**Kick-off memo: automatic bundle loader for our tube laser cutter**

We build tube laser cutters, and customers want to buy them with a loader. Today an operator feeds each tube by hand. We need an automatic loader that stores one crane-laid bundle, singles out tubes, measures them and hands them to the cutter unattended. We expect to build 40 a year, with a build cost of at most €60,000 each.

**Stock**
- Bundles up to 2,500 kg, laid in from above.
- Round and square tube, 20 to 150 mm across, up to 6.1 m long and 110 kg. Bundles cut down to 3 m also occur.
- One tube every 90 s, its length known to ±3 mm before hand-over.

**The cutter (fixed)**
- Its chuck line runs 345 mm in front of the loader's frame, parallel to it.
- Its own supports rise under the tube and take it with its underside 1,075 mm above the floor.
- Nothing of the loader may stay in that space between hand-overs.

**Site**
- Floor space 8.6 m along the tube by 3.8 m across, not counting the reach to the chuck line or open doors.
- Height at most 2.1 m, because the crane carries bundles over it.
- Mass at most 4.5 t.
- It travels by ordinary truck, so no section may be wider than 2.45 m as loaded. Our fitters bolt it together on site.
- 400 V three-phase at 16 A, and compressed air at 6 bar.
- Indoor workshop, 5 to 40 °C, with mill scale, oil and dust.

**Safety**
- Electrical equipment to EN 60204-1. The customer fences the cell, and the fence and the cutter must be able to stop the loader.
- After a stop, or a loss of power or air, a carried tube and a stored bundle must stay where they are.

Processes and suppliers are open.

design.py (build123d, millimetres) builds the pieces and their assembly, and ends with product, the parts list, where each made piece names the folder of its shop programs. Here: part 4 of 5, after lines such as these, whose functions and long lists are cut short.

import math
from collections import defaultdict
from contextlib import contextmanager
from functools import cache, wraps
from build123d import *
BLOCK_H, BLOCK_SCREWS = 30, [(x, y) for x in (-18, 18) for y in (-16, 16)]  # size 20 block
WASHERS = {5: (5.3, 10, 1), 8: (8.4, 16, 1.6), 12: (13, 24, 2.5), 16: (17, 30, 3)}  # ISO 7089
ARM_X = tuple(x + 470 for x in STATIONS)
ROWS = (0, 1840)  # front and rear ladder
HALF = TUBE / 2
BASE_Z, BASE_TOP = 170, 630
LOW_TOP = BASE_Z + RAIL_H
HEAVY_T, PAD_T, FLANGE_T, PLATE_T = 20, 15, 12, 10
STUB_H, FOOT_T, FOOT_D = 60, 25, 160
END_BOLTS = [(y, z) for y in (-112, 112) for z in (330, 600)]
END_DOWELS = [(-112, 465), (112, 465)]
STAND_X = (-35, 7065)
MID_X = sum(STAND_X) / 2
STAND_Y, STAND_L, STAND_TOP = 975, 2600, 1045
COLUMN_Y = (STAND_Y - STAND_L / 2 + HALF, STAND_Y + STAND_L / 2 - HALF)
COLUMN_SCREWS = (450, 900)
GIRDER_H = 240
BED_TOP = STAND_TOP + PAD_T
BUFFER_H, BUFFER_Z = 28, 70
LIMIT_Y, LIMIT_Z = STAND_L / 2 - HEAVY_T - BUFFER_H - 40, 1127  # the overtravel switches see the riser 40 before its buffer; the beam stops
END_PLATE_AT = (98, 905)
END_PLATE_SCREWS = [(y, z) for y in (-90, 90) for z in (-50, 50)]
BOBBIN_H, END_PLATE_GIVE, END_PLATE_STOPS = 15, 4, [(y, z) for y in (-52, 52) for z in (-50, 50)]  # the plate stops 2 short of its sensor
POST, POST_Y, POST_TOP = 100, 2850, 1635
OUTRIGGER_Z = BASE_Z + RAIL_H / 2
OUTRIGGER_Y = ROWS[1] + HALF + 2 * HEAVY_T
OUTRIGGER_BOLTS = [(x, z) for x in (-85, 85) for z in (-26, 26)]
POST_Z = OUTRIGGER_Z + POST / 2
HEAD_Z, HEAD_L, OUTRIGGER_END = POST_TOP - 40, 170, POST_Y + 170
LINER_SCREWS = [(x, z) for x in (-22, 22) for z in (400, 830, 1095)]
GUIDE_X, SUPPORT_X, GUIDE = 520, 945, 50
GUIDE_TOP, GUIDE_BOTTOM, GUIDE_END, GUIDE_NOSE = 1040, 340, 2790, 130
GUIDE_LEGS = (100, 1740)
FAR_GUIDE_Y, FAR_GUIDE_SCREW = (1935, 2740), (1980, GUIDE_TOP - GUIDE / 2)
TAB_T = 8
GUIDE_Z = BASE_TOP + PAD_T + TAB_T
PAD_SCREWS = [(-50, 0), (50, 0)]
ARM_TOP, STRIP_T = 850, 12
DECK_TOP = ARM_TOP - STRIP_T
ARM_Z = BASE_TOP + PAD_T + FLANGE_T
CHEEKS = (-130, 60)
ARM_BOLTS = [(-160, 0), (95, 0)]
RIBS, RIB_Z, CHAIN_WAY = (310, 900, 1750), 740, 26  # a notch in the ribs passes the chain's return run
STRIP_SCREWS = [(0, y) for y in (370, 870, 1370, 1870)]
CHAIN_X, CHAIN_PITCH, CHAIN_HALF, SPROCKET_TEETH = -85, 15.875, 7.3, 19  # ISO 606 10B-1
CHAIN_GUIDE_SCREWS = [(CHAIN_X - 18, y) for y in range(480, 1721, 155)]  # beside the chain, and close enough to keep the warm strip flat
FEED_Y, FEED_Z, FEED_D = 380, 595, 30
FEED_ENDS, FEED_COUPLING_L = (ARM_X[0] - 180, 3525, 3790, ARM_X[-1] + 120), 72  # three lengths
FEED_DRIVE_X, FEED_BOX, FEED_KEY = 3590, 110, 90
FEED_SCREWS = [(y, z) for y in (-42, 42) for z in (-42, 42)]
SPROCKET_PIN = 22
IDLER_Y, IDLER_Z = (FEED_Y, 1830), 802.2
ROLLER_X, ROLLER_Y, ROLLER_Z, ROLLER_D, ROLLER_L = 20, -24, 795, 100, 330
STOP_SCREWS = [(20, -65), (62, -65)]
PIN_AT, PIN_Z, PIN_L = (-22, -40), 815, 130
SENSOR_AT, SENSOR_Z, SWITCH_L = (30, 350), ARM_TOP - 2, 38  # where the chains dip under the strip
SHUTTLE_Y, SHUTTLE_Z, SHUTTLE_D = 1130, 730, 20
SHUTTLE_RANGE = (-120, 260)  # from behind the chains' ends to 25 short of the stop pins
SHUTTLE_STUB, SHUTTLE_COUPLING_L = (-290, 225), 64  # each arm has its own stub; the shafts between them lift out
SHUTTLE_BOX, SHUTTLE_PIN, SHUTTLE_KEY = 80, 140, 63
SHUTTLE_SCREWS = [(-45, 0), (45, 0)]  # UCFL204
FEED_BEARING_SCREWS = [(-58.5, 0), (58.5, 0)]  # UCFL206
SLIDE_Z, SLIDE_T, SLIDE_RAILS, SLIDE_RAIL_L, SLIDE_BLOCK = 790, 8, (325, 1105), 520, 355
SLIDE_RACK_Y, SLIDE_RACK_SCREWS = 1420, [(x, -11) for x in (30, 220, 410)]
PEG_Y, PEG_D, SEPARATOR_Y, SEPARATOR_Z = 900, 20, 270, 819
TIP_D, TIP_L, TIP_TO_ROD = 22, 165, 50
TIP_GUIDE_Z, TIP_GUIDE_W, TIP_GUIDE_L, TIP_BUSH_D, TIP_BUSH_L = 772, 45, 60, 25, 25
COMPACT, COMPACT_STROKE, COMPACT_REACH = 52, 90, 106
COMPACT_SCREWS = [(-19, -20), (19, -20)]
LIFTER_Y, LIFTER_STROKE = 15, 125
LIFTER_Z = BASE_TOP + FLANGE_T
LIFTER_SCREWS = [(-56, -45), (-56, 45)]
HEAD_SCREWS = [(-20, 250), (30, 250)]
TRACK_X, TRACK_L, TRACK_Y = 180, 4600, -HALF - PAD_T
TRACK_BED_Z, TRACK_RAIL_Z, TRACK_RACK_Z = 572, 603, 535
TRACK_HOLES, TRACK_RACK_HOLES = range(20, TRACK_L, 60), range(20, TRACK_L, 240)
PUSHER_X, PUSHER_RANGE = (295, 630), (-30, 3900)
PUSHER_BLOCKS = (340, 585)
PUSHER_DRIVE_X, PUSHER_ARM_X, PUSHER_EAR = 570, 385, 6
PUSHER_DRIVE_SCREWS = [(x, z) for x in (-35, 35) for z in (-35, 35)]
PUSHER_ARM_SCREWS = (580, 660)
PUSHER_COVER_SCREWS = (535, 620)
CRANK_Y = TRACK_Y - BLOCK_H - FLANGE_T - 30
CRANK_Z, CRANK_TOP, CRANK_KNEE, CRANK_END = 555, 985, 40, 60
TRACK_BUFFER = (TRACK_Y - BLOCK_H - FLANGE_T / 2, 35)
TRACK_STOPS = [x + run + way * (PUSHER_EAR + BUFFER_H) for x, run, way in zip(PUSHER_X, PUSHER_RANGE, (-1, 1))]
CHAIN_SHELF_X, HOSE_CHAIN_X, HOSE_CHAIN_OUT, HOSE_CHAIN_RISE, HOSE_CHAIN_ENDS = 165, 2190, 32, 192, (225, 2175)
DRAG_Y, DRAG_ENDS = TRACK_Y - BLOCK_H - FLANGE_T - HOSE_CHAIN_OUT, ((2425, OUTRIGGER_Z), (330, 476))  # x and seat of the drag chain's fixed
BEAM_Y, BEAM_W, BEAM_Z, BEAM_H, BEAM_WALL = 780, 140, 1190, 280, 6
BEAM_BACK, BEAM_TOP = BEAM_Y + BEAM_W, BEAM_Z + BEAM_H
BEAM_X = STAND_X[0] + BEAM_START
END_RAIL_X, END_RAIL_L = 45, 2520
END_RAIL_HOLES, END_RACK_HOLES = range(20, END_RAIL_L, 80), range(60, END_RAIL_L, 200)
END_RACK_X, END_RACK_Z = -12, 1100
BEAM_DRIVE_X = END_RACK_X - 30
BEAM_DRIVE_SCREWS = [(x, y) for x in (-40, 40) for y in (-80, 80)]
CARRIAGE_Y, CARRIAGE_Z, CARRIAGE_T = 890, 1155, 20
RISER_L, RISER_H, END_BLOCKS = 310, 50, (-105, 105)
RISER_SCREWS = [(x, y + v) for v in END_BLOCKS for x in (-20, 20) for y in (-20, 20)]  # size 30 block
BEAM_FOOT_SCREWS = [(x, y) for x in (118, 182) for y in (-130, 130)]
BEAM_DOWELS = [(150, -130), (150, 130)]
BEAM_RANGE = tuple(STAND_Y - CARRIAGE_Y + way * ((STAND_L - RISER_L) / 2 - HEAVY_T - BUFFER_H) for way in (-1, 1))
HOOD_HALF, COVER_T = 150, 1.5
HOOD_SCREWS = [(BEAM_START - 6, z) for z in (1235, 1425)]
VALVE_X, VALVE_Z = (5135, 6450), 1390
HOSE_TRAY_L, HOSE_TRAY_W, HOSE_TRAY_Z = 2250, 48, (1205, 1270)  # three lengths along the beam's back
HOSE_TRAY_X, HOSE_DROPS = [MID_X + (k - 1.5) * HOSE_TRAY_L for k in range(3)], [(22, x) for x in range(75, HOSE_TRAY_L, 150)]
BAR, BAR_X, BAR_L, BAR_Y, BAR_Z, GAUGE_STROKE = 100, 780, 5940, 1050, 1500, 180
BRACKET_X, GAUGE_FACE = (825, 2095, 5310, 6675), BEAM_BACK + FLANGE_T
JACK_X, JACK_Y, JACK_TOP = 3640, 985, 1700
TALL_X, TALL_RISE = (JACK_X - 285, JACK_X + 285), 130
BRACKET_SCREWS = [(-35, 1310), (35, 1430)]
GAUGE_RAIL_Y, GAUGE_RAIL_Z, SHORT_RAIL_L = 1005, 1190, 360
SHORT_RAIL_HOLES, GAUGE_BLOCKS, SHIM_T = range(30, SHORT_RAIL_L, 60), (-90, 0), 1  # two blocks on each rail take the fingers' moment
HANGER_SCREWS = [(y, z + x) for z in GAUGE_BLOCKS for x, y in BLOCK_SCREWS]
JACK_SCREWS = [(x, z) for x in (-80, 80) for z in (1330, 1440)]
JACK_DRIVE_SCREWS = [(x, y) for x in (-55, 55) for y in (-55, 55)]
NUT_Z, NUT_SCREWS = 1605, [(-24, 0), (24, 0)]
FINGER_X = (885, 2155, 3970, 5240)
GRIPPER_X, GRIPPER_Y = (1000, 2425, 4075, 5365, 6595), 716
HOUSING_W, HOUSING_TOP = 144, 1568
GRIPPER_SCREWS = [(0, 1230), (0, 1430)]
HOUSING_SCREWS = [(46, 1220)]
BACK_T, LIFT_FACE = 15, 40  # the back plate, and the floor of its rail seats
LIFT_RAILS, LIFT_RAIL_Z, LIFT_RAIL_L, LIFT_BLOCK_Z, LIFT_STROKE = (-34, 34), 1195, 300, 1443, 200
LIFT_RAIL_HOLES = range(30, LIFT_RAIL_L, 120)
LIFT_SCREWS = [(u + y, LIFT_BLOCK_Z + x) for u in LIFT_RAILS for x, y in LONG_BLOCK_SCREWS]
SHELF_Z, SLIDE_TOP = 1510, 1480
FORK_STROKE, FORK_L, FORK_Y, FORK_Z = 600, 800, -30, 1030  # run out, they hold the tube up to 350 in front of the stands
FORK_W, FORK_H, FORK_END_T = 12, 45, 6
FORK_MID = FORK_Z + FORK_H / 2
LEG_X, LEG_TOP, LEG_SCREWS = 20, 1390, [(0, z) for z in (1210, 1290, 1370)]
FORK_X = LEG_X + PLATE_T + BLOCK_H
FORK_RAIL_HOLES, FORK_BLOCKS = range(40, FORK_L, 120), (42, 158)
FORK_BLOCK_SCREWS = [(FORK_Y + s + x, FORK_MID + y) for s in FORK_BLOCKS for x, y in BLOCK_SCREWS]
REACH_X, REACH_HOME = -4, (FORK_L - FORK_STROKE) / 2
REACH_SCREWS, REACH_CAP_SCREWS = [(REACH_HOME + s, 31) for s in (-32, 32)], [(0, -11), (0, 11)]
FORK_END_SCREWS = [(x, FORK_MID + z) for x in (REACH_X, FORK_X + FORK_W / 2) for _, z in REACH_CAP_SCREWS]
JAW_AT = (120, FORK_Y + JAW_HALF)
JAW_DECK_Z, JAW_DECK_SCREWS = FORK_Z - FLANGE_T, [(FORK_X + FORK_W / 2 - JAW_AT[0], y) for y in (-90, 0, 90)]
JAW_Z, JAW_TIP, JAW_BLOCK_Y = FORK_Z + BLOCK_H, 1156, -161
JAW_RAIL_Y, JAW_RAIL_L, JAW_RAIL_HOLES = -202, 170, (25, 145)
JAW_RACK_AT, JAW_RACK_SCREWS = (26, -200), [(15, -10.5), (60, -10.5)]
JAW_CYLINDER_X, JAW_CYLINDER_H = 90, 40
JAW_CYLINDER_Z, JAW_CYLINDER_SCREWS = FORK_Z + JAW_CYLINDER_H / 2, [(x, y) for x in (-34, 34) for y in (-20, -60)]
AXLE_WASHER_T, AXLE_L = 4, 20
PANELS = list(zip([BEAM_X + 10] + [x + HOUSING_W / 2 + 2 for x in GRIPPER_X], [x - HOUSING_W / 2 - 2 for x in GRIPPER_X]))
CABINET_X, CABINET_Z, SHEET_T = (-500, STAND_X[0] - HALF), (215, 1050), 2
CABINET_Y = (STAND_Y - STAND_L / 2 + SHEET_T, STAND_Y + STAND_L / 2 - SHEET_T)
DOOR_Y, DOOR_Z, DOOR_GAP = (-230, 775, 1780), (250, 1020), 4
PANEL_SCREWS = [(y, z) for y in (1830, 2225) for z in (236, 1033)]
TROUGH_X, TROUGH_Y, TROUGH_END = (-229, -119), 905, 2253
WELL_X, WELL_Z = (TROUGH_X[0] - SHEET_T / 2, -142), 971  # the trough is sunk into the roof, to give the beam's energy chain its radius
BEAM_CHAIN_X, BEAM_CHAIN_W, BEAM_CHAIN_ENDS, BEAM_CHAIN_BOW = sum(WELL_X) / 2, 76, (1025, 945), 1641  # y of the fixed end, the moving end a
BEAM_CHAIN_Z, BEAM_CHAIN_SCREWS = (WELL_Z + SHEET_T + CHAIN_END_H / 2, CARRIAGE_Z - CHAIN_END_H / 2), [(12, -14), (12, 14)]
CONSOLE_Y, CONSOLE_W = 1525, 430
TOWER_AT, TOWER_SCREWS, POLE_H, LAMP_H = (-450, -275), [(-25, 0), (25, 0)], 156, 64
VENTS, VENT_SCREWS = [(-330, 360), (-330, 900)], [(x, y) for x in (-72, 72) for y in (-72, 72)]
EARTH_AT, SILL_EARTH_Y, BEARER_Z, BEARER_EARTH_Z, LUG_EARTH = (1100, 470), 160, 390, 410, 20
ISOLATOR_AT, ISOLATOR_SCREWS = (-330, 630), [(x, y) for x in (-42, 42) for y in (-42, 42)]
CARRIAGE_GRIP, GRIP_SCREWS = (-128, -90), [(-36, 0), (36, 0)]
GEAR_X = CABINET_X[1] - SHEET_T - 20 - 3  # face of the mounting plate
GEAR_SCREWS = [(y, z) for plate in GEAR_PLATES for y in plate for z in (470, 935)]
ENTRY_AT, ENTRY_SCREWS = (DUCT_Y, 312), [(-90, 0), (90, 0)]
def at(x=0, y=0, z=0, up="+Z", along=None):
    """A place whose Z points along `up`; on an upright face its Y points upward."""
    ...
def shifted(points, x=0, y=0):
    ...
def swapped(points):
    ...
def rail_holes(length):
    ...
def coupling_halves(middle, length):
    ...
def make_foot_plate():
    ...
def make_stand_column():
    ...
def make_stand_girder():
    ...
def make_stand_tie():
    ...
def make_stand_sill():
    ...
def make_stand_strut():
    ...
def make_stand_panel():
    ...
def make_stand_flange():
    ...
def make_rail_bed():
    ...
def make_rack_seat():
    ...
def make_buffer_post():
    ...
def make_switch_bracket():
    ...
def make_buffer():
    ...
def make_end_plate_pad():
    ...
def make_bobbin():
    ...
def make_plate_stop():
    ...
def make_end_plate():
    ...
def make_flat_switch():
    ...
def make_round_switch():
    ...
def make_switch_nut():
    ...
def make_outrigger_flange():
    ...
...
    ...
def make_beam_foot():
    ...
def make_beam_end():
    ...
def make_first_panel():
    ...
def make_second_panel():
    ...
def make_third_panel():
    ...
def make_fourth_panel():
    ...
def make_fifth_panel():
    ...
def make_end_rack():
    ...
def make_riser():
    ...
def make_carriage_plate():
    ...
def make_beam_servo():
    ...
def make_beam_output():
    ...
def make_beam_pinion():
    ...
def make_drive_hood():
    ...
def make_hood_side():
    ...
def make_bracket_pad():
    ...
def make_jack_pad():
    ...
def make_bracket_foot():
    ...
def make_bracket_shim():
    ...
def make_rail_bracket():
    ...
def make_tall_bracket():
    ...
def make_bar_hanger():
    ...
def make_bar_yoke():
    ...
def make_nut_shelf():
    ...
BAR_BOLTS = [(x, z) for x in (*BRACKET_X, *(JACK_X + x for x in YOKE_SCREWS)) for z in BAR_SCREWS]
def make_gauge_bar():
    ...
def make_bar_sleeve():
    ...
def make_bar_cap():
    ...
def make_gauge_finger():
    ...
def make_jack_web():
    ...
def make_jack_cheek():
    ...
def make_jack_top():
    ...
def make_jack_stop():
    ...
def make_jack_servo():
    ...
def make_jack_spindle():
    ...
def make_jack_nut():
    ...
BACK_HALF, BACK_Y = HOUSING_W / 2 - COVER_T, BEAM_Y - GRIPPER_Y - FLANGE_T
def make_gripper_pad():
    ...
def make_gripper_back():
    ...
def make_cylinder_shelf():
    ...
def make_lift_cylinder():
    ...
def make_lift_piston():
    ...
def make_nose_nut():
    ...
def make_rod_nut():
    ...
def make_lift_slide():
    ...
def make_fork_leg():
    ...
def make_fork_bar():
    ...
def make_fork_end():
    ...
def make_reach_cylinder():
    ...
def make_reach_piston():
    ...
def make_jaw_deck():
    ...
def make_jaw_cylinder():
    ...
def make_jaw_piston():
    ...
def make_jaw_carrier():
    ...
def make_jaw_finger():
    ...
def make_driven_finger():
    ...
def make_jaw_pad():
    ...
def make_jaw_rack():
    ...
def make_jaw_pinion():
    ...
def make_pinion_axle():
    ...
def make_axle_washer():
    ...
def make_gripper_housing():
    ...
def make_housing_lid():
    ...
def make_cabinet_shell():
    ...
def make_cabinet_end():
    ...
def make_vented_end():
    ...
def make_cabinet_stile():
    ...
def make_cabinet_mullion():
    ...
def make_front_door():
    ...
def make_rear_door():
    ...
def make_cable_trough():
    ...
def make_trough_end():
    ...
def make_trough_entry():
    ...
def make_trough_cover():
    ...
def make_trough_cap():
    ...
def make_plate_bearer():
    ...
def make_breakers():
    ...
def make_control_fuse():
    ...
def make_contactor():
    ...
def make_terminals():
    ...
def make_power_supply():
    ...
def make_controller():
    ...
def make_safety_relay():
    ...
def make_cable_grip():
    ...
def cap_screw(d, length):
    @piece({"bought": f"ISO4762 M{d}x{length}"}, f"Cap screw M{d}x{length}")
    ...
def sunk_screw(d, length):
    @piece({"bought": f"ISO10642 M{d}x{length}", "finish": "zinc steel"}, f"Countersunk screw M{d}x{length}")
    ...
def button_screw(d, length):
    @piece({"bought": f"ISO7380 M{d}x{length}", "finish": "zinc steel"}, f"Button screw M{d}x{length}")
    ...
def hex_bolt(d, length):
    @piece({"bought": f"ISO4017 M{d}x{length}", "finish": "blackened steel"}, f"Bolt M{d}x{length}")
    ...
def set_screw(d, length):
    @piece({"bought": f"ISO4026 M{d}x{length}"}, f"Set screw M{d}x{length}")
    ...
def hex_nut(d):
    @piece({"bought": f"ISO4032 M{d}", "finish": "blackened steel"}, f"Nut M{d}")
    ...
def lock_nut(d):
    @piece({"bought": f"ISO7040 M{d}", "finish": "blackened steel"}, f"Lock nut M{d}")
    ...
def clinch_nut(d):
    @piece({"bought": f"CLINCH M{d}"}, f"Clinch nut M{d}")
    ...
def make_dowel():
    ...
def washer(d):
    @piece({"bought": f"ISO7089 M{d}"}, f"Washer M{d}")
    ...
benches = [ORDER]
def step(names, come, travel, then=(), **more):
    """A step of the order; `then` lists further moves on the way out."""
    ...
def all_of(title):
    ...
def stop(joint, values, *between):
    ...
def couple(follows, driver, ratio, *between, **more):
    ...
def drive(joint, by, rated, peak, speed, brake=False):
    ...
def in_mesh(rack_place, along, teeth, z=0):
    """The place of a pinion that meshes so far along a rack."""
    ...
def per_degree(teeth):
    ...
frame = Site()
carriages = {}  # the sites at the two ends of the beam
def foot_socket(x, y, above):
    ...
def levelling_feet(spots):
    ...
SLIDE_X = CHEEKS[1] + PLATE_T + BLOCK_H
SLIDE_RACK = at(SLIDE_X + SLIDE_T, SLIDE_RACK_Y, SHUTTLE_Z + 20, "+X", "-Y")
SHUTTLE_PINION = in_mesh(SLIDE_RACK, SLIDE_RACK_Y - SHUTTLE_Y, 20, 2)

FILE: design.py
def fit_separator(k, arm, peg):
    name, outer = f"separator slide {k}", SLIDE_X + SLIDE_T
    slide = arm.joint(name, "slide", at(SLIDE_X, PEG_Y, SLIDE_Z, "-Y"), SHUTTLE_RANGE)
    tip_at, top = at(outer + COMPACT / 2, SEPARATOR_Y, along="+Y"), SEPARATOR_Z + COMPACT_REACH
    cylinder_at = tip_at * Pos(TIP_TO_ROD, 0, SEPARATOR_Z)
    pin = slide.joint(f"separator {k}", "slide", cylinder_at, (-COMPACT_STROKE, 0))
    for y in SLIDE_RAILS:
        arm.guide(make_slide_rail, at(SLIDE_X - BLOCK_H, y, SLIDE_Z, "+X"), rail_holes(SLIDE_RAIL_L), name, [SLIDE_BLOCK], -35)
    with arm.bench(name, "+X", 60):
        plate = slide.put(make_separator_slide, at(SLIDE_X, up="+X"))
        guide = slide.put(make_tip_guide, at(outer + TIP_GUIDE_W / 2, SEPARATOR_Y, TIP_GUIDE_Z), "+X", weld=plate)
        for z, side in ((0, "-Z"), (TIP_GUIDE_L - TIP_BUSH_L, "+Z")):
            slide.put(make_tip_bush, tip_at * Pos(Z=TIP_GUIDE_Z + z), side, press=guide)
        slide.put(make_slide_rack, SLIDE_RACK)
        slide.screws(cap_screw(5, 30), SLIDE_RACK * Pos(Z=20), SLIDE_RACK_SCREWS)
        cylinder = slide.unit(make_compact_cylinder, make_compact_piston, pin.body, cylinder_at, "+X")
        slide.screws(sunk_screw(6, 16), at(SLIDE_X, SEPARATOR_Y + TIP_TO_ROD, SEPARATOR_Z, "-X"), COMPACT_SCREWS)
        pin.put(make_separator_tip, tip_at * Pos(Z=top - TIP_L), travel=TIP_L + 10)
        pin.put(make_tip_yoke, tip_at * Pos(Z=top))
        pin.screws(sunk_screw(8, 20), tip_at * Pos(Z=top + TAB_T), [(0, 0), (TIP_TO_ROD, 0)])
    slide.screws(cap_screw(5, 14), at(outer, SLIDE_BLOCK, SLIDE_Z, "+X"), [s for y in SLIDE_RAILS for s in shifted(BLOCK_SCREWS, y)])
    stop(name, SHUTTLE_RANGE, plate, peg)
    stop(pin.body, (-COMPACT_STROKE, 0), *cylinder)
    drive(pin.body, cylinder, 630, 750, 200)


def fit_arm(k, x):
    arm, (left, right) = frame.moved(Pos(x)), CHEEKS
    with arm.bench(f"arm {k}", travel=400):
        feet = [arm.put(make_arm_foot, at(0, ROWS[0], ARM_Z - FLANGE_T))]
        cheeks = [arm.put(make_chain_cheek, at(left, up="+X"), "+Z", 200, weld=feet)]
        feet.append(arm.put(make_arm_foot, at(0, ROWS[1], ARM_Z - FLANGE_T), "-Z", weld=cheeks))
        ribs = [arm.put(make_arm_rib, at(0, y + PLATE_T, 0, "-Y"), "+X", weld=cheeks) for y in RIBS]
        cheeks.append(arm.put(make_slide_cheek, at(right, up="+X"), weld=feet + ribs))
        arm.put(make_arm_deck, at(z=DECK_TOP - PLATE_T), weld=cheeks)
        peg = arm.put(make_stop_peg, at(right + PLATE_T, PEG_Y, SLIDE_Z + 7, "+X"), weld=cheeks[1])
        arm.put(make_pin_holder, at(*PIN_AT, ARM_Z), weld=feet[0])
        arm.put(make_round_switch, at(*SENSOR_AT, SENSOR_Z))
        arm.put(make_switch_nut, at(*SENSOR_AT, DECK_TOP - PLATE_T, "-Z"), travel=30)
        arm.put(make_chain_guide, at(z=DECK_TOP))
        arm.screws(sunk_screw(5, 16), at(z=DECK_TOP + 5), CHAIN_GUIDE_SCREWS)
        arm.screws(hex_bolt(8, 80), at(CHAIN_X - 18, IDLER_Y[1] - 14 - 80, IDLER_Z, "-Y"))
        arm.put(hex_nut(8), at(CHAIN_X - 18, RIBS[2] + PLATE_T, IDLER_Z, "+Y"))
        for end, y in zip(("front", "rear"), IDLER_Y):
            axle = at(CHAIN_X, y, IDLER_Z, "+X")
            idler = arm.joint(f"{end} idler {k}", "hinge", axle)
            arm.put(make_idler_spacer, at(left + PLATE_T, y, IDLER_Z, "+X"), "+Z")
            wheel = arm.unit(make_idler_inner_ring, make_idler_sprocket, idler.body, axle, "+Z")[1]
            arm.screws(hex_bolt(16, 80), at(left, y, IDLER_Z, "-X"))
            arm.put(lock_nut(16), axle * Pos(Z=9), travel=30)
            couple(idler.body, "feed", None, wheel, f"Drive sprocket-{k}", belt=f"Feed chain-{k}")
        axle = at(ROLLER_X, ROLLER_Y, ROLLER_Z, "+Y")
        arm.unit(make_roller_axle, make_roller, arm.joint(f"roller {k}", "hinge", axle).body, axle, "+Z")
        arm.put(make_wear_strip, at(z=DECK_TOP))
        arm.screws(sunk_screw(6, 20), at(z=ARM_TOP), STRIP_SCREWS)
        arm.put(make_stop_bracket, at(up="+X"), "-Y")
        arm.screws(cap_screw(10, 18), at(z=ARM_Z + TAB_T), STOP_SCREWS)
        arm.put(make_pin_stud, at(*PIN_AT, PIN_Z + 22))
        arm.put(make_stop_pin, at(*PIN_AT, PIN_Z + PIN_L, "-Z"), "+Z")
    arm.screws(hex_bolt(12, 25), at(z=ARM_Z), [s for y in ROWS for s in shifted(ARM_BOLTS, 0, y)])
    fit_separator(k, arm, peg)


def fit_feed():
    def line(x):
        return at(x, FEED_Y, FEED_Z, "+X")

    feed = frame.joint("feed", "hinge", line(FEED_DRIVE_X))
    with frame.bench("feed drive", travel=500):
        stub = feed.put(make_feed_stub, line(FEED_ENDS[1]))
        feed.key(FEED_D, FEED_KEY, line(FEED_DRIVE_X + FEED_BOX / 2))
        motor = frame.unit(make_feed_gearmotor, make_feed_output, "feed", line(FEED_DRIVE_X), travel=300)
    frame.screws(cap_screw(8, 20), at(FEED_DRIVE_X - PLATE_T, FEED_Y, FEED_Z, "-X"), FEED_SCREWS)
    rings = []
    for x in ARM_X:  # each sprocket runs between two bearings, whose bolts are drawn up once the shaft is through
        for face, way, side in ((CHEEKS[0], -1, "-X"), (CHEEKS[1] + PLATE_T, 1, "+X")):
            seat, upward = at(x + face, FEED_Y, FEED_Z, side, "+Z"), [[100 * way, 0, 0], [0, 0, 500]]
            rings.append(frame.unit(make_feed_bearing, make_feed_inner_ring, "feed", seat, travel=60)[1])
            frame.several(washer(12), seat * Pos(Z=12), FEED_BEARING_SCREWS, 10, upward)
            frame.screws(hex_bolt(12, 40), seat * Pos(Z=14.5), FEED_BEARING_SCREWS, then=[[0, 100, 0], *upward])
            frame.several(lock_nut(12), seat * at(z=-PLATE_T, up="-Z"), FEED_BEARING_SCREWS, 25, [[0, 120, 0], [-250, 0, 0], [0, 0, 500]])
    sprockets = [feed.put(make_drive_sprocket, line(x + CHAIN_X), "-Z", 150) for x in ARM_X]
    sleeves = [feed.put(make_feed_coupling, line(x - FEED_COUPLING_L / 2), side, 40, [[0, 0, 500]]) for x, side in zip(FEED_ENDS[1:], ("-X", "+X"))]
    shafts = [feed.put(make_near_feed_shaft, line(FEED_ENDS[0]), "-X", FEED_ENDS[1] - FEED_ENDS[0] + 50, clamp=rings[:4]),
              feed.put(make_far_feed_shaft, line(FEED_ENDS[2]), "+X", FEED_ENDS[3] - FEED_ENDS[2] + 50, clamp=rings[4:])]
    for x, sleeve, pair in zip(FEED_ENDS[1:], sleeves, ((shafts[0], stub), (stub, shafts[1]))):
        for spot, held in zip(coupling_halves(x, FEED_COUPLING_L), pair):
            feed.pin(8, 55, line(spot), sleeve, held)
    for x, sprocket in zip(ARM_X, sprockets):
        feed.pin(8, 55, line(x + CHAIN_X + SPROCKET_PIN), sprocket, shafts[x > FEED_DRIVE_X], then=[[0, 100, 0], [-200, 0, 0], [0, 0, 500]])
        benches[-1].append({"put": [frame.add(make_feed_chain, at(x + CHAIN_X, up="+X"))], "in_place": "threaded"})
    drive("feed", motor, 200, 300, 210)  # 1.1 kW at 35 rpm through a worm of 70%


def fit_shuttle():
    def line(x):
        return Pos(x - SHUTTLE_PINION.position.X) * SHUTTLE_PINION

    def bearing(seat, come=None):
        ring = frame.unit(make_shuttle_bearing, make_shuttle_inner_ring, "shuttle", seat, come)[1]
        frame.screws(cap_screw(10, 25), seat * Pos(Z=12), SHUTTLE_SCREWS)
        return ring

    shuttle, stubs = frame.joint("shuttle", "hinge", line(ARM_X[-1]), [s / per_degree(20) for s in SHUTTLE_RANGE]), []
    for k, x in enumerate(ARM_X, 1):
        seat, driven = at(x + CHEEKS[0], SHUTTLE_Y, SHUTTLE_Z, "-X"), x == ARM_X[-1]
        rings = [bearing(at(x + CHEEKS[1] + PLATE_T, SHUTTLE_Y, SHUTTLE_Z, "+X"), "-Z")]
        if driven:
            motor = frame.unit(make_shuttle_gearmotor, make_shuttle_output, "shuttle", seat, moving_at=line(x + CHEEKS[0] - SHUTTLE_BOX))
            frame.screws(cap_screw(10, 90), seat * Pos(Z=SHUTTLE_BOX), SHUTTLE_SCREWS)
        else:
            rings.append(bearing(seat))
        with frame.bench(f"shuttle stub {k}", "-X", 480, [[0, 0, 500]]):
            stubs.append(shuttle.put(make_shuttle_drive_stub if driven else make_shuttle_stub, line(x + SHUTTLE_STUB[0]), clamp=rings))
            if driven:
                shuttle.key(SHUTTLE_D, SHUTTLE_KEY, line(x + CHEEKS[0] - SHUTTLE_BOX / 2))
        pinion = shuttle.put(make_shuttle_pinion, Pos(x) * SHUTTLE_PINION, travel=130)
        shuttle.pin(6, 32, line(x + SHUTTLE_PIN), pinion, stubs[-1])
        couple(f"separator slide {k}", "shuttle", per_degree(20), f"Slide rack-{k}", pinion)
    for ends, make, pair in zip(SHUTTLE_SPANS, (make_shuttle_shaft, make_shuttle_shaft, make_far_shuttle_shaft), zip(stubs, stubs[1:])):
        shaft = shuttle.put(make, line(ends[0]), "+Z", 300)
        for x, stub in zip(ends, pair):
            for along, side in (("-Y", "-Z"), ("+Y", "+Z")):
                shuttle.put(make_coupling_half, at(x - SHUTTLE_COUPLING_L / 2, SHUTTLE_Y, SHUTTLE_Z, "+X", along), side, 40, clamp=[shaft, stub])
    drive("shuttle", motor, 38, 55, 420)  # 0.37 kW at 70 rpm through a worm of 75%: 1.9 kN and 147 mm/s at the pins


def fit_lifter(k, x):
    seat = frame.moved(at(x, LIFTER_Y, LIFTER_Z))
    lifter = seat.joint(f"lifter {k}", "slide", at(), (-LIFTER_STROKE, 0))
    cylinder = seat.unit(make_lifter_rods, make_lifter_body, lifter.body, at())
    seat.screws(cap_screw(8, 20), at(z=10), LIFTER_SCREWS)
    lifter.put(make_lifter_head, at(42, up="+X"))
    lifter.several(make_head_limiter, at(42, up="+X"), HEAD_SCREWS, 30)
    lifter.several(washer(8), at(67, up="+X"), HEAD_SCREWS)
    lifter.screws(cap_screw(8, 40), at(68.6, up="+X"), HEAD_SCREWS)
    stop(lifter.body, (-LIFTER_STROKE, 0), *cylinder)
    drive(lifter.body, cylinder, 1100, 1180, 200)


def fit_pusher():
    lowered = {f"lifter {k}": -LIFTER_STROKE for k in range(1, 5)}
    rail, rack_at = at(TRACK_X, TRACK_Y, TRACK_RAIL_Z, "-Y"), at(TRACK_X + TRACK_L, TRACK_Y, TRACK_RACK_Z, "-Y", "-X")
    pusher = frame.joint("pusher", "slide", at(PUSHER_ARM_X, TRACK_Y - 10, TRACK_RAIL_Z, "+X"), PUSHER_RANGE, after=lowered)
    frame.guide(make_track_rail, rail, TRACK_HOLES, "pusher", [x - TRACK_X for x in PUSHER_BLOCKS], 100)
    track = frame.put(make_track_rack, rack_at)
    frame.screws(cap_screw(6, 25), rack_at * Pos(Z=16), [(TRACK_L - x, -12) for x in TRACK_RACK_HOLES])
    buffers = [frame.put(make_buffer, at(x, TRACK_BUFFER[0], BASE_TOP + TRACK_BUFFER[1], way), travel=15) for x, way in zip(TRACK_STOPS, ("+X", "-X"))]
    chain_at = at(HOSE_CHAIN_X, -HALF - HOSE_CHAIN_OUT, OUTRIGGER_Z)
    frame.put(make_hose_chain, chain_at * at(up="-Y"), "+Z", 40)
    for x, z, length in zip(HOSE_CHAIN_ENDS, (0, HOSE_CHAIN_RISE), (16, 12)):
        frame.screws(cap_screw(6, length), chain_at * Pos(x, 0, z + 4))
    fixed_end, moving_end = [at(x, DRAG_Y, z, along="+Y") for x, z in DRAG_ENDS]
    frame.put(make_pusher_chain_end, fixed_end, travel=40)
    frame.screws(sunk_screw(6, 16), fixed_end * Pos(Z=4))
    for seat in (chain_at * Pos(HOSE_CHAIN_ENDS[0]), fixed_end):
        frame.put(lock_nut(6), seat * at(z=-3, up="-Z"), travel=20, then=[[0, -300, 0]])
    back, pinion_at = TRACK_Y - BLOCK_H, in_mesh(rack_at, TRACK_X + TRACK_L - PUSHER_DRIVE_X, 20, 2)
    face, rotor = at(0, back - FLANGE_T, 0, "-Y"), pusher.joint("pusher pinion", "hinge", pinion_at)
    with frame.bench("pusher carriage", "-Y", 100):
        plate = pusher.put(make_pusher_plate, at(0, back, 0, "-Y"))
        pusher.put(make_chain_lug, at(DRAG_ENDS[1][0], back - FLANGE_T, DRAG_ENDS[1][1] - TAB_T), "-Y", weld=plate)
        pusher.put(make_pusher_chain_end, moving_end, "-Y")
        pusher.screws(sunk_screw(6, 12), moving_end * Pos(Z=4))
        with frame.bench("pusher drive", "-Y", 60):
            motor = pusher.unit(make_pusher_servo, make_pusher_output, rotor.body, face * Pos(PUSHER_DRIVE_X, TRACK_RACK_Z - 20), moving_at=pinion_at * Pos(Z=40))
            pinion = rotor.put(make_pusher_pinion, pinion_at, "+Y")
            rotor.screws(set_screw(5, 8), pinion_at * at(0, 16, 29, "+Y"))
        pusher.screws(sunk_screw(6, 20), at(PUSHER_DRIVE_X, back, TRACK_RACK_Z - 20, "+Y"), PUSHER_DRIVE_SCREWS)
    pusher.screws(sunk_screw(5, 18), face, [s for x in PUSHER_BLOCKS for s in shifted(BLOCK_SCREWS, x, TRACK_RAIL_Z)])
    with frame.bench("pusher crank", "+Z", 200):
        crank = pusher.moved(Pos(PUSHER_ARM_X))
        post = crank.put(make_crank_post, at(0, CRANK_Y, CRANK_Z))
        for z in PUSHER_ARM_SCREWS:
            crank.put(make_crank_sleeve, face * Pos(0, z), weld=post)
        knee = crank.put(make_crank_knee, at(0, CRANK_Y, CRANK_TOP - CRANK_KNEE) * Rot(X=-45), weld=post)
        reach = crank.put(make_crank_reach, at(0, CRANK_Y + CRANK_KNEE, CRANK_TOP) * Rot(X=-90), weld=knee)
        cap = crank.put(make_crank_cap, at(0, CRANK_END + 6, 0, "-Y"), "+Y", weld=reach)
        paddle = crank.put(make_paddle, at(40, up="+X"), weld=[reach, cap])
        crank.put(make_paddle_pad, at(40 + PLATE_T, up="+X"), glue=paddle)
    pusher.screws(cap_screw(10, 70), face * Pos(Z=60), [(PUSHER_ARM_X, z) for z in PUSHER_ARM_SCREWS])
    pusher.put(make_pusher_cover, at(), "-Y", 200)
    for x, side in ((PUSHER_X[0] - COVER_T, "-X"), (PUSHER_X[1] + COVER_T, "+X")):
        pusher.screws(button_screw(5, 10), at(x, back - FLANGE_T / 2, 0, side), [(0, z) for z in PUSHER_COVER_SCREWS])
    for end, buffer in zip(PUSHER_RANGE, buffers):
        stop("pusher", [end], plate, buffer)
    couple(rotor.body, "pusher", 1 / per_degree(20), pinion, track)
    drive("pusher", motor, 1100, 3200, 620)  # 2.4 Nm x 10 on a pitch radius of 20; it pushes at 200 mm/s, so that the bobbins take a tube's 2.2 J

def fit_stand(x, inward):
    put, near = frame.put, inward > 0
    side, name = ("+X", "near stand") if near else ("-X", "far stand")
    top = frame.moved(Pos(x, STAND_Y) * Rot(Z=0 if near else 180))
    with frame.bench(name, "-X" if near else "+X"):
        span = COLUMN_Y[0] + HALF
        front = put(make_stand_column, at(x, COLUMN_Y[0], BASE_Z))
        sill = put(make_stand_sill, at(x, span, OUTRIGGER_Z, "+Y"), weld=front)
        strut = put(make_stand_strut, at(x, 730, LOW_TOP), weld=sill)
        tie = put(make_stand_tie, at(x, span, STAND_TOP - GIRDER_H - HALF, "+Y"), weld=[front, strut])
        girder = put(make_stand_girder, at(x, span, STAND_TOP - GIRDER_H / 2, "+Y"), weld=[front, tie])
        rear = put(make_stand_column, at(x, COLUMN_Y[1], BASE_Z), "+Y", weld=[sill, tie, girder])
        bed = top.put(make_rail_bed, at(z=STAND_TOP), weld=[girder, front, rear])
        top.put(make_rack_seat, at(0, -END_RAIL_L / 2, (BED_TOP + END_RACK_Z) / 2, "+Y"), "+Z", weld=bed)
        ends = [at(END_RAIL_X, way * STAND_L / 2, BED_TOP, up) for way, up in ((-1, "+Y"), (1, "-Y"))]
        for end in ends:
            top.put(make_buffer_post, end, "+Z", weld=bed)
        flanges = [put(make_stand_flange, at(x + inward * HALF, y, 0, side), weld=[sill, tie]) for y in ROWS]
        for y, column in zip(COLUMN_Y, (front, rear)):
            foot_socket(x, y, column)
        if near:
            for y, column in ((-LIMIT_Y, front), (LIMIT_Y, rear)):
                top.put(make_switch_bracket, at(HALF, y, 0, "+X"), weld=column)
                top.put(make_round_switch, at(HALF - 1, y, LIMIT_Z, "-X"), "+X")  # 4 from the riser's side
                top.put(make_switch_nut, at(HALF + TAB_T, y, LIMIT_Z, "+X"))
        else:
            put(make_stand_panel, at(x + HALF, STAND_Y, 0, "+X"), weld=[sill, tie, front, rear])
            face = at(x - HALF - FLANGE_T, *END_PLATE_AT, "-X")
            pad = put(make_end_plate_pad, face * Pos(Z=-FLANGE_T), weld=girder)
            frame.several(make_plate_stop, face, END_PLATE_STOPS, weld=pad)
            put(make_flat_switch, face)
            frame.screws(cap_screw(4, 10), face * Pos(Z=4), [(-28, 0), (28, 0)])
            for spot in END_PLATE_SCREWS:
                put(make_bobbin, face * Pos(*spot))
            put(make_end_plate, face * Pos(Z=BOBBIN_H))
            frame.screws(sunk_screw(6, 16), face * Pos(Z=BOBBIN_H + PLATE_T), END_PLATE_SCREWS)
        levelling_feet([(x, y) for y in COLUMN_Y])
    for y, flange in zip(ROWS, flanges):
        for spot in END_DOWELS:
            put(make_dowel, at(x + inward * HALF, y, 0, side) * Pos(*spot), travel=50, then=[[0, 0, 700]], press=flange)
        frame.screws(hex_bolt(16, 30), at(x + inward * (HALF + HEAVY_T + FLANGE_T), y, 0, side), END_BOLTS)
    buffers = [top.put(make_buffer, end * Pos(0, BUFFER_Z, HEAVY_T)) for end in ends]
    riser = fit_carriage(top, inward, name.split()[0])
    for end, buffer in zip(BEAM_RANGE, buffers[::inward]):
        stop("beam", [end], riser, buffer)


def fit_carriage(top, inward, which):
    middle = inward * (CARRIAGE_Y - STAND_Y)
    carriage = carriages[which] = top.moved(Pos(0, middle)).on("beam")
    rail, rack_at = at(END_RAIL_X, -END_RAIL_L / 2, BED_TOP, "+Z", "+Y"), at(END_RACK_X, -END_RAIL_L / 2, END_RACK_Z, "+Z", "+Y")
    top.guide(make_end_rail, rail, END_RAIL_HOLES, "beam", [END_RAIL_L / 2 + middle + y for y in END_BLOCKS], 330, make_end_block, (8, 25), 14)
    track = top.put(make_end_rack, rack_at)
    top.screws(cap_screw(6, 25), rack_at * Pos(Z=16), [(s, -12) for s in END_RACK_HOLES])
    deck, pinion_at = CARRIAGE_Z + CARRIAGE_T, in_mesh(rack_at, END_RAIL_L / 2 + middle, 30)
    riser = carriage.put(make_riser, at(END_RAIL_X, -RISER_L / 2, CARRIAGE_Z - RISER_H / 2, "+Y"), "+Z")
    carriage.put(make_carriage_plate, at(z=CARRIAGE_Z))
    carriage.several(washer(8), at(END_RAIL_X, 0, deck), RISER_SCREWS)
    carriage.screws(cap_screw(8, 80), at(END_RAIL_X, 0, deck + WASHERS[8][2]), RISER_SCREWS)
    rotor = top.on("beam").joint(f"{which} pinion", "hinge", pinion_at)
    with top.bench(f"{which} drive", travel=100):
        motor = top.on("beam").unit(make_beam_servo, make_beam_output, rotor.body, at(BEAM_DRIVE_X, middle, deck), moving_at=pinion_at * Pos(Z=deck - END_RACK_Z))
        pinion = rotor.put(make_beam_pinion, pinion_at, "-Z")
        rotor.screws(set_screw(8, 10), pinion_at * at(0, 22.5, 38, "+Y"))
    carriage.screws(cap_screw(8, 30), at(BEAM_DRIVE_X, 0, deck + 14), BEAM_DRIVE_SCREWS)
    if inward > 0:
        grip, link = at(*CARRIAGE_GRIP, deck, along="+Y"), at(BEAM_CHAIN_X - STAND_X[0], BEAM_CHAIN_ENDS[1] - CARRIAGE_Y, CARRIAGE_Z, "-Z")
        carriage.put(make_cable_grip, grip)
        carriage.screws(cap_screw(4, 16), grip * Pos(Z=11), GRIP_SCREWS)
        carriage.put(make_beam_chain_end, link)
        carriage.screws(sunk_screw(5, 10), link * Pos(Z=4), BEAM_CHAIN_SCREWS)
    couple(rotor.body, "beam", -inward / per_degree(30), pinion, track)
    drive("beam", motor, 2200, 6400, 420, True)  # at each end 4.8 Nm x 15 on a pitch radius of 30
    return riser


def fit_post(k, x):
    post = frame.moved(Pos(x))
    with post.bench(f"post {k}", "+Y"):
        arm = post.put(make_outrigger, at(0, OUTRIGGER_Y, OUTRIGGER_Z, "+Y"))
        post.put(make_outrigger_flange, at(0, OUTRIGGER_Y, OUTRIGGER_Z, "-Y"), weld=arm)
        upright = post.put(make_post, at(0, POST_Y, POST_Z), weld=arm)
        post.put(make_post_gusset, at(-40, POST_Y + POST / 2, POST_Z, "+X"), "+Y", 130, weld=[arm, upright])
        post.put(make_post_cap, at(0, POST_Y, POST_TOP), weld=upright)
        post.put(make_post_cap, at(0, OUTRIGGER_END, OUTRIGGER_Z, "+Y"), weld=arm)
        head = post.put(make_post_head, at(-POST / 2, POST_Y, HEAD_Z, "-X"), weld=upright)
        post.put(make_head_cap, at(-POST / 2 - HEAD_L, POST_Y, HEAD_Z, "-X"), weld=head)
        stub = post.put(make_post_stub, at(0, POST_Y, POST_Z - POST, "-Z"), weld=arm)
        post.put(make_foot_plate, at(0, POST_Y, BASE_Z - STUB_H, "-Z"), weld=stub)
        levelling_feet([(x, POST_Y)])
        post.put(make_post_liner, at(0, POST_Y - POST / 2, 0, "-Y"))
        post.screws(sunk_screw(6, 20), at(0, POST_Y - POST / 2 - PLATE_T, 0, "-Y"), LINER_SCREWS)
    post.screws(hex_bolt(16, 35), at(0, OUTRIGGER_Y, OUTRIGGER_Z, "+Y"), OUTRIGGER_BOLTS)


def fit_guides():
    put, rim, end = frame.put, GUIDE_TOP - GUIDE / 2, GUIDE_END - GUIDE / 2
    front, rear = GUIDE_LEGS
    tabs = {(x, y): at(x, y + way * 55, GUIDE_Z - TAB_T, along=along) for x in (GUIDE_X, SUPPORT_X) for y, way, along in ((front, -1, "+X"), (rear, 1, "-X"))}
    with frame.bench("near guide", travel=750):
        legs = [put(make_guide_front_leg, at(GUIDE_X, front, GUIDE_Z))]
        nose = put(make_guide_nose, at(GUIDE_X, front, rim - GUIDE_NOSE) * Rot(X=-45), weld=legs)
        top = put(make_guide_top, at(GUIDE_X, front + GUIDE_NOSE, rim) * Rot(X=-90), weld=nose)
        upright = put(make_guide_upright, at(GUIDE_X, end, rim, "-Z"), weld=top)
        legs.append(put(make_guide_rear_leg, at(GUIDE_X, rear, GUIDE_Z), "-Z", weld=top))
        rib = put(make_guide_rib, at(GUIDE_X, 680, GUIDE_TOP - GUIDE, "-Z"), weld=top)
        put(make_guide_sheet, at(GUIDE_X + GUIDE / 2, up="+X"), weld=[top, upright, rib, *legs])
        tie = put(make_guide_tie, at(GUIDE_X + GUIDE / 2, 680, 765, "+X"), weld=rib)
        web = put(make_support_web, at(SUPPORT_X - TAB_T / 2, up="+X"), weld=tie)
        legs += [put(make_support_leg, at(SUPPORT_X, y, GUIDE_Z), "+X", weld=web) for y in GUIDE_LEGS]
        put(make_support_strip, at(SUPPORT_X, up="+X"), "+Z", weld=web)
        for tab, leg in zip(tabs.values(), legs):
            put(make_guide_tab, tab, "-Z", weld=leg)
    for tab in tabs.values():
        frame.screws(cap_screw(10, 20), tab * Pos(Z=TAB_T), PAD_SCREWS)
    face, end = STAND_X[1] - HALF, FAR_GUIDE_Y[1] - GUIDE / 2
    with frame.bench("far guide", "-X", 100):  # it stands 17 proud of the end plate, so that every tube passes that
        top = put(make_far_guide_top, at(face - GUIDE / 2, FAR_GUIDE_Y[0], rim) * Rot(X=-90), "+X")
        upright = put(make_guide_upright, at(face - GUIDE / 2, end, rim, "-Z"), "+X", weld=top)
        post = put(make_far_guide_post, at(face - GUIDE / 2, COLUMN_Y[1], GUIDE_BOTTOM), "+X", weld=top)
        put(make_far_guide_sheet, at(face - GUIDE - 4, up="+X"), "-X", weld=[top, upright, post])
    frame.screws(cap_screw(8, 12), at(face - 3, COLUMN_Y[1], 0, "-X"), [(0, z) for z in COLUMN_SCREWS], then=[[-100, 0, 0]])
    frame.screws(cap_screw(6, 10), at(face - 3, *FAR_GUIDE_SCREW, "-X"), then=[[-100, 0, 0]])


def fit_beam():
    beam, ends = frame.on("beam"), (carriages["near"], carriages["far"])
    with beam.bench("beam", travel=350):
        halves = [beam.put(make_near_beam, at(BEAM_X, *BEAM_MID, "+X"))]
        halves.append(beam.put(make_far_beam, at(MID_X, *BEAM_MID, "+X"), weld=halves))
        for end, half, x, out in zip(ends, halves, (BEAM_X - FLANGE_T, 2 * MID_X - BEAM_X), ("-X", "+X")):
            plate = beam.put(make_beam_end, at(x, CARRIAGE_Y, 0, "+X"), out, weld=half)
            end.put(make_beam_foot, at(z=BEAM_Z - PAD_T), "-Z", weld=[half, plate])
        for x in GRIPPER_X:
            beam.put(make_gripper_pad, at(x, BEAM_Y, 0, "-Y"), weld=halves[x > MID_X])
        for x in (*BRACKET_X, *TALL_X, JACK_X):
            beam.put(make_jack_pad if x == JACK_X else make_bracket_pad, at(x, BEAM_BACK, 0, "+Y"), weld=halves[x > MID_X])
        for x in HOSE_TRAY_X:
            beam.put(make_hose_tray, at(x, BEAM_BACK, 0, "+X"), "+Y", weld=halves[x > MID_X])
    beam.several(make_grommet, at(z=HOSE_TRAY_Z[0] + SHEET_T), [hose_drop(x) for x in GRIPPER_X], 20, [[0, 8, 0], [0, 0, 300]])
    for make, (x0, x1) in zip((make_first_panel, make_second_panel, make_third_panel, make_fourth_panel, make_fifth_panel), PANELS):
        beam.put(make, at(x0, BEAM_Y, 0, "-Y"))
        beam.screws(button_screw(5, 10), at(0, BEAM_Y - COVER_T, 0, "-Y"), panel_screws(x0, x1))
    for end, plate in zip(ends, all_of("Carriage plate")):
        for spot in BEAM_DOWELS:
            end.put(make_dowel, at(*spot, BEAM_Z - 30), travel=320, press=plate)
        end.screws(cap_screw(12, 35), at(z=BEAM_Z), BEAM_FOOT_SCREWS)
    for x in VALVE_X:
        beam.put(make_valve_block, at(x, BEAM_BACK, VALVE_Z, "+Y"))
        beam.screws(cap_screw(6, 110), at(x, BEAM_BACK + 100, VALVE_Z, "+Y"), swapped(PAD_SCREWS))


def fit_hoods():
    for which, end in carriages.items():
        with end.bench(f"{which} hood", travel=330):
            hood = end.put(make_drive_hood, at(up="-Y"))
            end.put(make_hood_side, at(0, -HOOD_HALF, 0, "-Y"), weld=hood)
            end.put(make_hood_side, at(0, HOOD_HALF + COVER_T, 0, "-Y"), "+Y", weld=hood)
        for way, side in ((-1, "-Y"), (1, "+Y")):
            end.screws(button_screw(5, 10), at(0, way * (HOOD_HALF + COVER_T), 0, side), [(-way * x, z) for x, z in HOOD_SCREWS])


def fit_gauge():
    beam, jack = frame.on("beam"), at(JACK_X, JACK_Y, JACK_TOP)
    gauge = beam.joint("gauge", "slide", at(JACK_X, GAUGE_RAIL_Y + 10, BAR_Z), (-GAUGE_STROKE, 0))
    spindle = beam.joint("jack spindle", "hinge", jack)
    for k, x in enumerate(BRACKET_X + TALL_X, 1):
        rise = TALL_RISE * (x in TALL_X)
        beam.put(make_bracket_shim, at(x, GAUGE_FACE, 0, "+Y"))
        with beam.bench(f"rail bracket {k}", "+Y", 60):
            foot = beam.put(make_bracket_foot, at(x, GAUGE_FACE + SHIM_T, 0, "+Y"))
            beam.put(make_tall_bracket if rise else make_rail_bracket, at(x - 12.5, up="+X"), "+Y", weld=foot)
        beam.screws(cap_screw(10, 22), at(x, GAUGE_FACE + SHIM_T + PLATE_T, 0, "+Y"), BRACKET_SCREWS)
        beam.guide(make_short_rail, at(x, GAUGE_RAIL_Y, GAUGE_RAIL_Z + rise, "+Y", "+Z"), SHORT_RAIL_HOLES, "gauge", [BAR_Z - GAUGE_RAIL_Z + z for z in GAUGE_BLOCKS], -GAUGE_STROKE)
    with beam.bench("jack bracket", "+Y", 100):
        web = beam.put(make_jack_web, at(JACK_X, GAUGE_FACE, 0, "+Y"))
        floor = beam.put(make_jack_stop, at(JACK_X, JACK_Y, NUT_Z - 35 - GAUGE_STROKE - PAD_T), "+Y", weld=web)
        cheeks = [beam.put(make_jack_cheek, at(JACK_X + x, up="+X"), side, weld=web) for x, side in ((-120, "-X"), (110, "+X"))]
        top = beam.put(make_jack_top, jack * Pos(Z=-FLANGE_T), weld=[web, *cheeks])
    beam.screws(cap_screw(10, 20), at(JACK_X, GAUGE_FACE + PLATE_T, 0, "+Y"), JACK_SCREWS)
    for x in BRACKET_X:
        gauge.put(make_bar_hanger, at(x, BAR_Y - PAD_T, BAR_Z, "+Y"))
    with gauge.bench("yoke", "+Y", 120):
        yoke = gauge.put(make_bar_yoke, at(JACK_X, BAR_Y - PAD_T, BAR_Z, "+Y"))
        gauge.put(make_nut_shelf, at(JACK_X, JACK_Y, NUT_Z - PAD_T), "-Y", weld=yoke)
    for x in BRACKET_X + TALL_X:
        gauge.screws(sunk_screw(5, 20), at(x, BAR_Y, BAR_Z + TALL_RISE * (x in TALL_X), "+Y"), HANGER_SCREWS)
    unit = [beam.add(make_jack_servo, jack), spindle.add(make_jack_spindle, jack), gauge.add(make_jack_nut, at(JACK_X, JACK_Y, NUT_Z))]
    step(unit, [0, 0, 1], 340)
    beam.screws(cap_screw(8, 20), jack * Pos(Z=PLATE_T), JACK_DRIVE_SCREWS)
    gauge.screws(cap_screw(6, 25), at(JACK_X, JACK_Y, NUT_Z - PAD_T, "-Z"), NUT_SCREWS, then=[[0, 0, -150], [0, 300, 0], [0, 0, 600]])
    with gauge.bench("gauge bar", "+Y", 100):
        middle = BAR_Y + BAR / 2
        bar = gauge.put(make_gauge_bar, at(BAR_X, middle, BAR_Z, "+X"))
        for x, out in ((BAR_X, "-X"), (BAR_X + BAR_L, "+X")):
            gauge.put(make_bar_cap, at(x, middle, BAR_Z, out), weld=bar)
        for x, z in BAR_BOLTS:
            gauge.put(make_bar_sleeve, at(x, BAR_Y, BAR_Z + z, "+Y"), travel=BAR + 10, weld=bar)
        for x in FINGER_X:
            gauge.put(make_gauge_finger, at(x, middle, 0, "+X"), "-Z", weld=bar)
    gauge.screws(cap_screw(10, 110), at(0, BAR_Y + BAR, BAR_Z, "+Y"), [(-x, z) for x, z in BAR_BOLTS])
    stop("gauge", [0], yoke, top)
    stop("gauge", [-GAUGE_STROKE], unit[2], floor)
    couple(spindle.body, "gauge", -360 / 5, unit[1], unit[2], unit=True)
    drive("gauge", unit[:2], 5000, 9000, 25, True)  # 2.4 Nm x 10 on a lead of 5, at 30%


def fit_jaws(k, deck):
    rack_at, axle_top = at(*JAW_RACK_AT, JAW_Z - 20, "+Z", "+Y"), FORK_Z + AXLE_WASHER_T + AXLE_L
    pinion_at, racks = in_mesh(rack_at, -JAW_RACK_AT[1], 26, axle_top - 0.1 - rack_at.position.Z), []
    rotor = deck.joint(f"jaw pinion {k}", "hinge", pinion_at)
    deck.put(make_jaw_deck, at(z=JAW_DECK_Z), "-Z")
    deck.screws(sunk_screw(6, 20), at(z=JAW_DECK_Z, up="-Z"), JAW_DECK_SCREWS)
    deck.put(make_axle_washer, at(z=FORK_Z))
    pinion = rotor.put(make_jaw_pinion, pinion_at * at(up="-Z"), "+Z")
    deck.put(make_pinion_axle, at(z=axle_top))
    for name, turn, finger in ((f"jaw {k}", 0, make_driven_finger), (f"rear jaw {k}", 180, make_jaw_finger)):
        side = deck.moved(Rot(Z=turn))
        jaw = side.joint(name, "slide", at(0, JAW_BLOCK_Y, FORK_Z + 10, "+Y"), (0, COMPACT_STROKE))
        side.guide(make_jaw_rail, at(0, JAW_RAIL_Y, FORK_Z, "+Z", "+Y"), JAW_RAIL_HOLES, name, [JAW_BLOCK_Y - JAW_RAIL_Y], 44)
        with jaw.bench(name, "+Z", 50):
            carrier = jaw.put(make_jaw_carrier, at(z=JAW_Z))
            tip = jaw.put(finger, at(0, -COMPACT_REACH, 0, "-Y"), "+Y", weld=carrier)
            jaw.put(make_jaw_pad, at(0, -COMPACT_REACH, 0, "+Y"), glue=tip)
            racks.append(jaw.put(make_jaw_rack, rack_at, "-Z"))
            jaw.screws(sunk_screw(5, 20), rack_at * Pos(Z=20 + PLATE_T), JAW_RACK_SCREWS)
        jaw.screws(sunk_screw(5, 16), at(0, JAW_BLOCK_Y, JAW_Z + PLATE_T), swapped(BLOCK_SCREWS))
    seat = at(JAW_CYLINDER_X, 0, JAW_CYLINDER_Z, "-Y")
    cylinder = deck.unit(make_jaw_cylinder, make_jaw_piston, f"jaw {k}", seat, "+Z")
    deck.screws(sunk_screw(6, 20), at(JAW_CYLINDER_X, 0, JAW_DECK_Z, "-Z"), JAW_CYLINDER_SCREWS)
    deck.on(f"jaw {k}").screws(cap_screw(10, 25), seat * Pos(Z=COMPACT_REACH + FLANGE_T))
    stop(f"jaw {k}", (0, COMPACT_STROKE), *cylinder)
    couple(rotor.body, f"jaw {k}", 1 / per_degree(26), pinion, racks[0])
    couple(f"rear jaw {k}", rotor.body, per_degree(26), racks[1], pinion)
    drive(f"jaw {k}", cylinder, 980, 1050, 120)  # on the rod side; each jaw presses with half of it


def fit_fork(k, lift):
    rail = at(FORK_X, FORK_Y, FORK_MID, "-X", "+Y")
    fork = lift.joint(f"reach {k}", "slide", at(FORK_X - 10, FORK_Y + REACH_HOME, FORK_MID, "-Y"), (0, FORK_STROKE))
    with lift.bench(f"fork {k}", "+X", 40, [[0, -900, 0]]):
        fork.put(make_fork_bar, at(FORK_X + FORK_W / 2, FORK_Y, FORK_MID, "+Y"))
        fit_jaws(k, fork.moved(Pos(*JAW_AT)))
        fork.guide(make_fork_rail, rail, FORK_RAIL_HOLES, lift.body, FORK_BLOCKS, 240, screw=(5, 20))
        lift.put(make_fork_leg, at(LEG_X, up="+X"), "-X")
        lift.screws(sunk_screw(5, 16), at(LEG_X, up="-X", along="+Z"), swapped(FORK_BLOCK_SCREWS))
        seat = at(REACH_X, FORK_Y, FORK_MID, along="+Y")
        cylinder = lift.unit(make_reach_piston, make_reach_cylinder, fork.body, seat, "-X")
        lift.screws(cap_screw(5, 50), seat * at(y=16, up="+Y"), [(-s, z) for s, z in REACH_SCREWS])
        for y, way, side in ((FORK_Y - FORK_END_T, -1, "-Y"), (FORK_Y + FORK_L + FORK_END_T, 1, "+Y")):
            fork.put(make_fork_end, at(0, y + FORK_END_T * (way < 0), 0, "-Y"), side)
            fork.screws(button_screw(5, 16), at(0, y, 0, side), [(-way * x, z) for x, z in FORK_END_SCREWS])
    lift.screws(sunk_screw(8, 25), at(LEG_X + PLATE_T, up="+X"), LEG_SCREWS)
    stop(fork.body, (0, FORK_STROKE), *cylinder)
    drive(fork.body, cylinder, 250, 295, 400)


def fit_gripper(k, x):
    unit = frame.on("beam").moved(Pos(x, GRIPPER_Y))
    lift = unit.joint(f"lift {k}", "slide", at(z=LIFT_BLOCK_Z), (-LIFT_STROKE, 0))
    with unit.bench(f"gripper frame {k}", "-Y", 60):
        back = unit.put(make_gripper_back, at(0, BACK_Y, 0, "-Y"))
        unit.put(make_cylinder_shelf, at(z=SHELF_Z), weld=back)
    unit.screws(cap_screw(10, 25), at(0, BACK_Y - BACK_T, 0, "-Y"), GRIPPER_SCREWS)
    cylinder = unit.unit(make_lift_cylinder, make_lift_piston, lift.body, at(z=SHELF_Z + PAD_T))
    unit.put(make_nose_nut, at(z=SHELF_Z, up="-Z"))
    lift.put(make_rod_nut, at(z=SLIDE_TOP), "-Z")
    for u in LIFT_RAILS:
        unit.guide(make_lift_rail, at(u, LIFT_FACE, LIFT_RAIL_Z, "-Y", "+Z"), LIFT_RAIL_HOLES, lift.body, [LIFT_BLOCK_Z - LIFT_RAIL_Z], -40, make_long_block, (5, 20))
    lift.put(make_lift_slide, at(0, LIFT_FACE - BLOCK_H, 0, "-Y"), "-Z", 25, [[0, -200, 0]])
    lift.screws(cap_screw(5, 25), at(0, LIFT_FACE - BLOCK_H - 20, 0, "-Y"), LIFT_SCREWS)
    fit_fork(k, lift)
    with unit.bench(f"gripper housing {k}", travel=680):
        housing = unit.put(make_gripper_housing, at())
        unit.put(make_housing_lid, at(up="+X"), "+Z", 120, weld=housing)
    for way, side in ((-1, "-X"), (1, "+X")):
        unit.screws(button_screw(5, 10), at(way * HOUSING_W / 2, up=side), [(way * y, z) for y, z in HOUSING_SCREWS])
    stop(lift.body, (-LIFT_STROKE, 0), *cylinder)
    drive(lift.body, cylinder, 980, 1050, 250, True)  # on the rod side; it runs from stop to stop, and the brake is its rod lock


CONSOLE = at(CABINET_X[0] + 4, CONSOLE_Y, CABINET_Z[1])
SWITCHGEAR = [(make_breakers, 1540, 0), (make_contactor, 1290, 0), (make_contactor, 1230, 0), (make_terminals, 1100, 0),
              (make_power_supply, 1520, 1), (make_control_fuse, 1440, 1), (make_controller, 1150, 1), (make_safety_relay, 1340, 1)]
DOORS = [("front door", make_front_door, "+Z", 104, "Cabinet stile-1", {"latch": 90, "rear door": 100}),
         ("rear door", make_rear_door, "-Z", 102.5, "Cabinet panel-1", {"latch": 90})]


def weld_cabinet():
    put, x0, roof = frame.put, CABINET_X[0], CABINET_Z[1]
    shell = put(make_cabinet_shell, at(up="-Y"))
    for face, spots in ((at(CABINET_X[1], *ENTRY_AT, "+X"), ENTRY_SCREWS), (at(*TOWER_AT, roof - SHEET_T, "-Z"), TOWER_SCREWS), (at(x0 + SHEET_T, up="+X"), PANEL_SCREWS)):
        frame.several(clinch_nut(4), face, spots, press=shell)
    for y in sorted({y for y, _ in GEAR_SCREWS}):
        put(make_plate_bearer, at(GEAR_X + 13, y, BEARER_Z), "-X", 400, weld=shell)
    put(make_cabinet_mullion, at(x0, DOOR_Y[1], 0, "-Y"), "+Y", 1600, weld=shell)
    end = put(make_cabinet_end, at(0, CABINET_Y[0], 0, "-Y"), weld=shell)
    with frame.bench("vented end", "+Y", 80):
        inner = at(0, CABINET_Y[1], 0, "-Y")
        vented = put(make_vented_end, inner * Pos(Z=-SHEET_T), weld=shell)
        frame.several(clinch_nut(4), inner, [s for vent in VENTS for s in shifted(VENT_SCREWS, *vent)] + shifted(ISOLATOR_SCREWS, *ISOLATOR_AT), press=vented)
    put(make_cabinet_stile, at(x0, up="+X"), "-X", weld=end)  # its two short edges are welded to the shell as well
    with frame.bench("trough", travel=120):
        trough = put(make_cable_trough, at(up="-Y"), weld=shell)
        frame.several(clinch_nut(5), at(BEAM_CHAIN_X, BEAM_CHAIN_ENDS[0], WELL_Z, "-Z"), BEAM_CHAIN_SCREWS, press=trough)
        put(make_trough_end, at(0, TROUGH_END + SHEET_T, 0, "-Y"), "+Y", weld=trough)
        with frame.bench("trough entry", "-Y", 80):
            entry = put(make_trough_entry, at(0, TROUGH_Y, 0, "-Y"), weld=trough)
            frame.several(clinch_nut(4), at(BEAM_CHAIN_X, TROUGH_Y, BEAM_CHAIN_Z[0], "+Y"), GRIP_SCREWS, press=entry)
    cover = put(make_trough_cover, at(z=roof, up="-Y"), "+Z", weld=shell)
    put(make_trough_cap, at(0, CABINET_Y[0], roof, "-Y"), weld=cover)
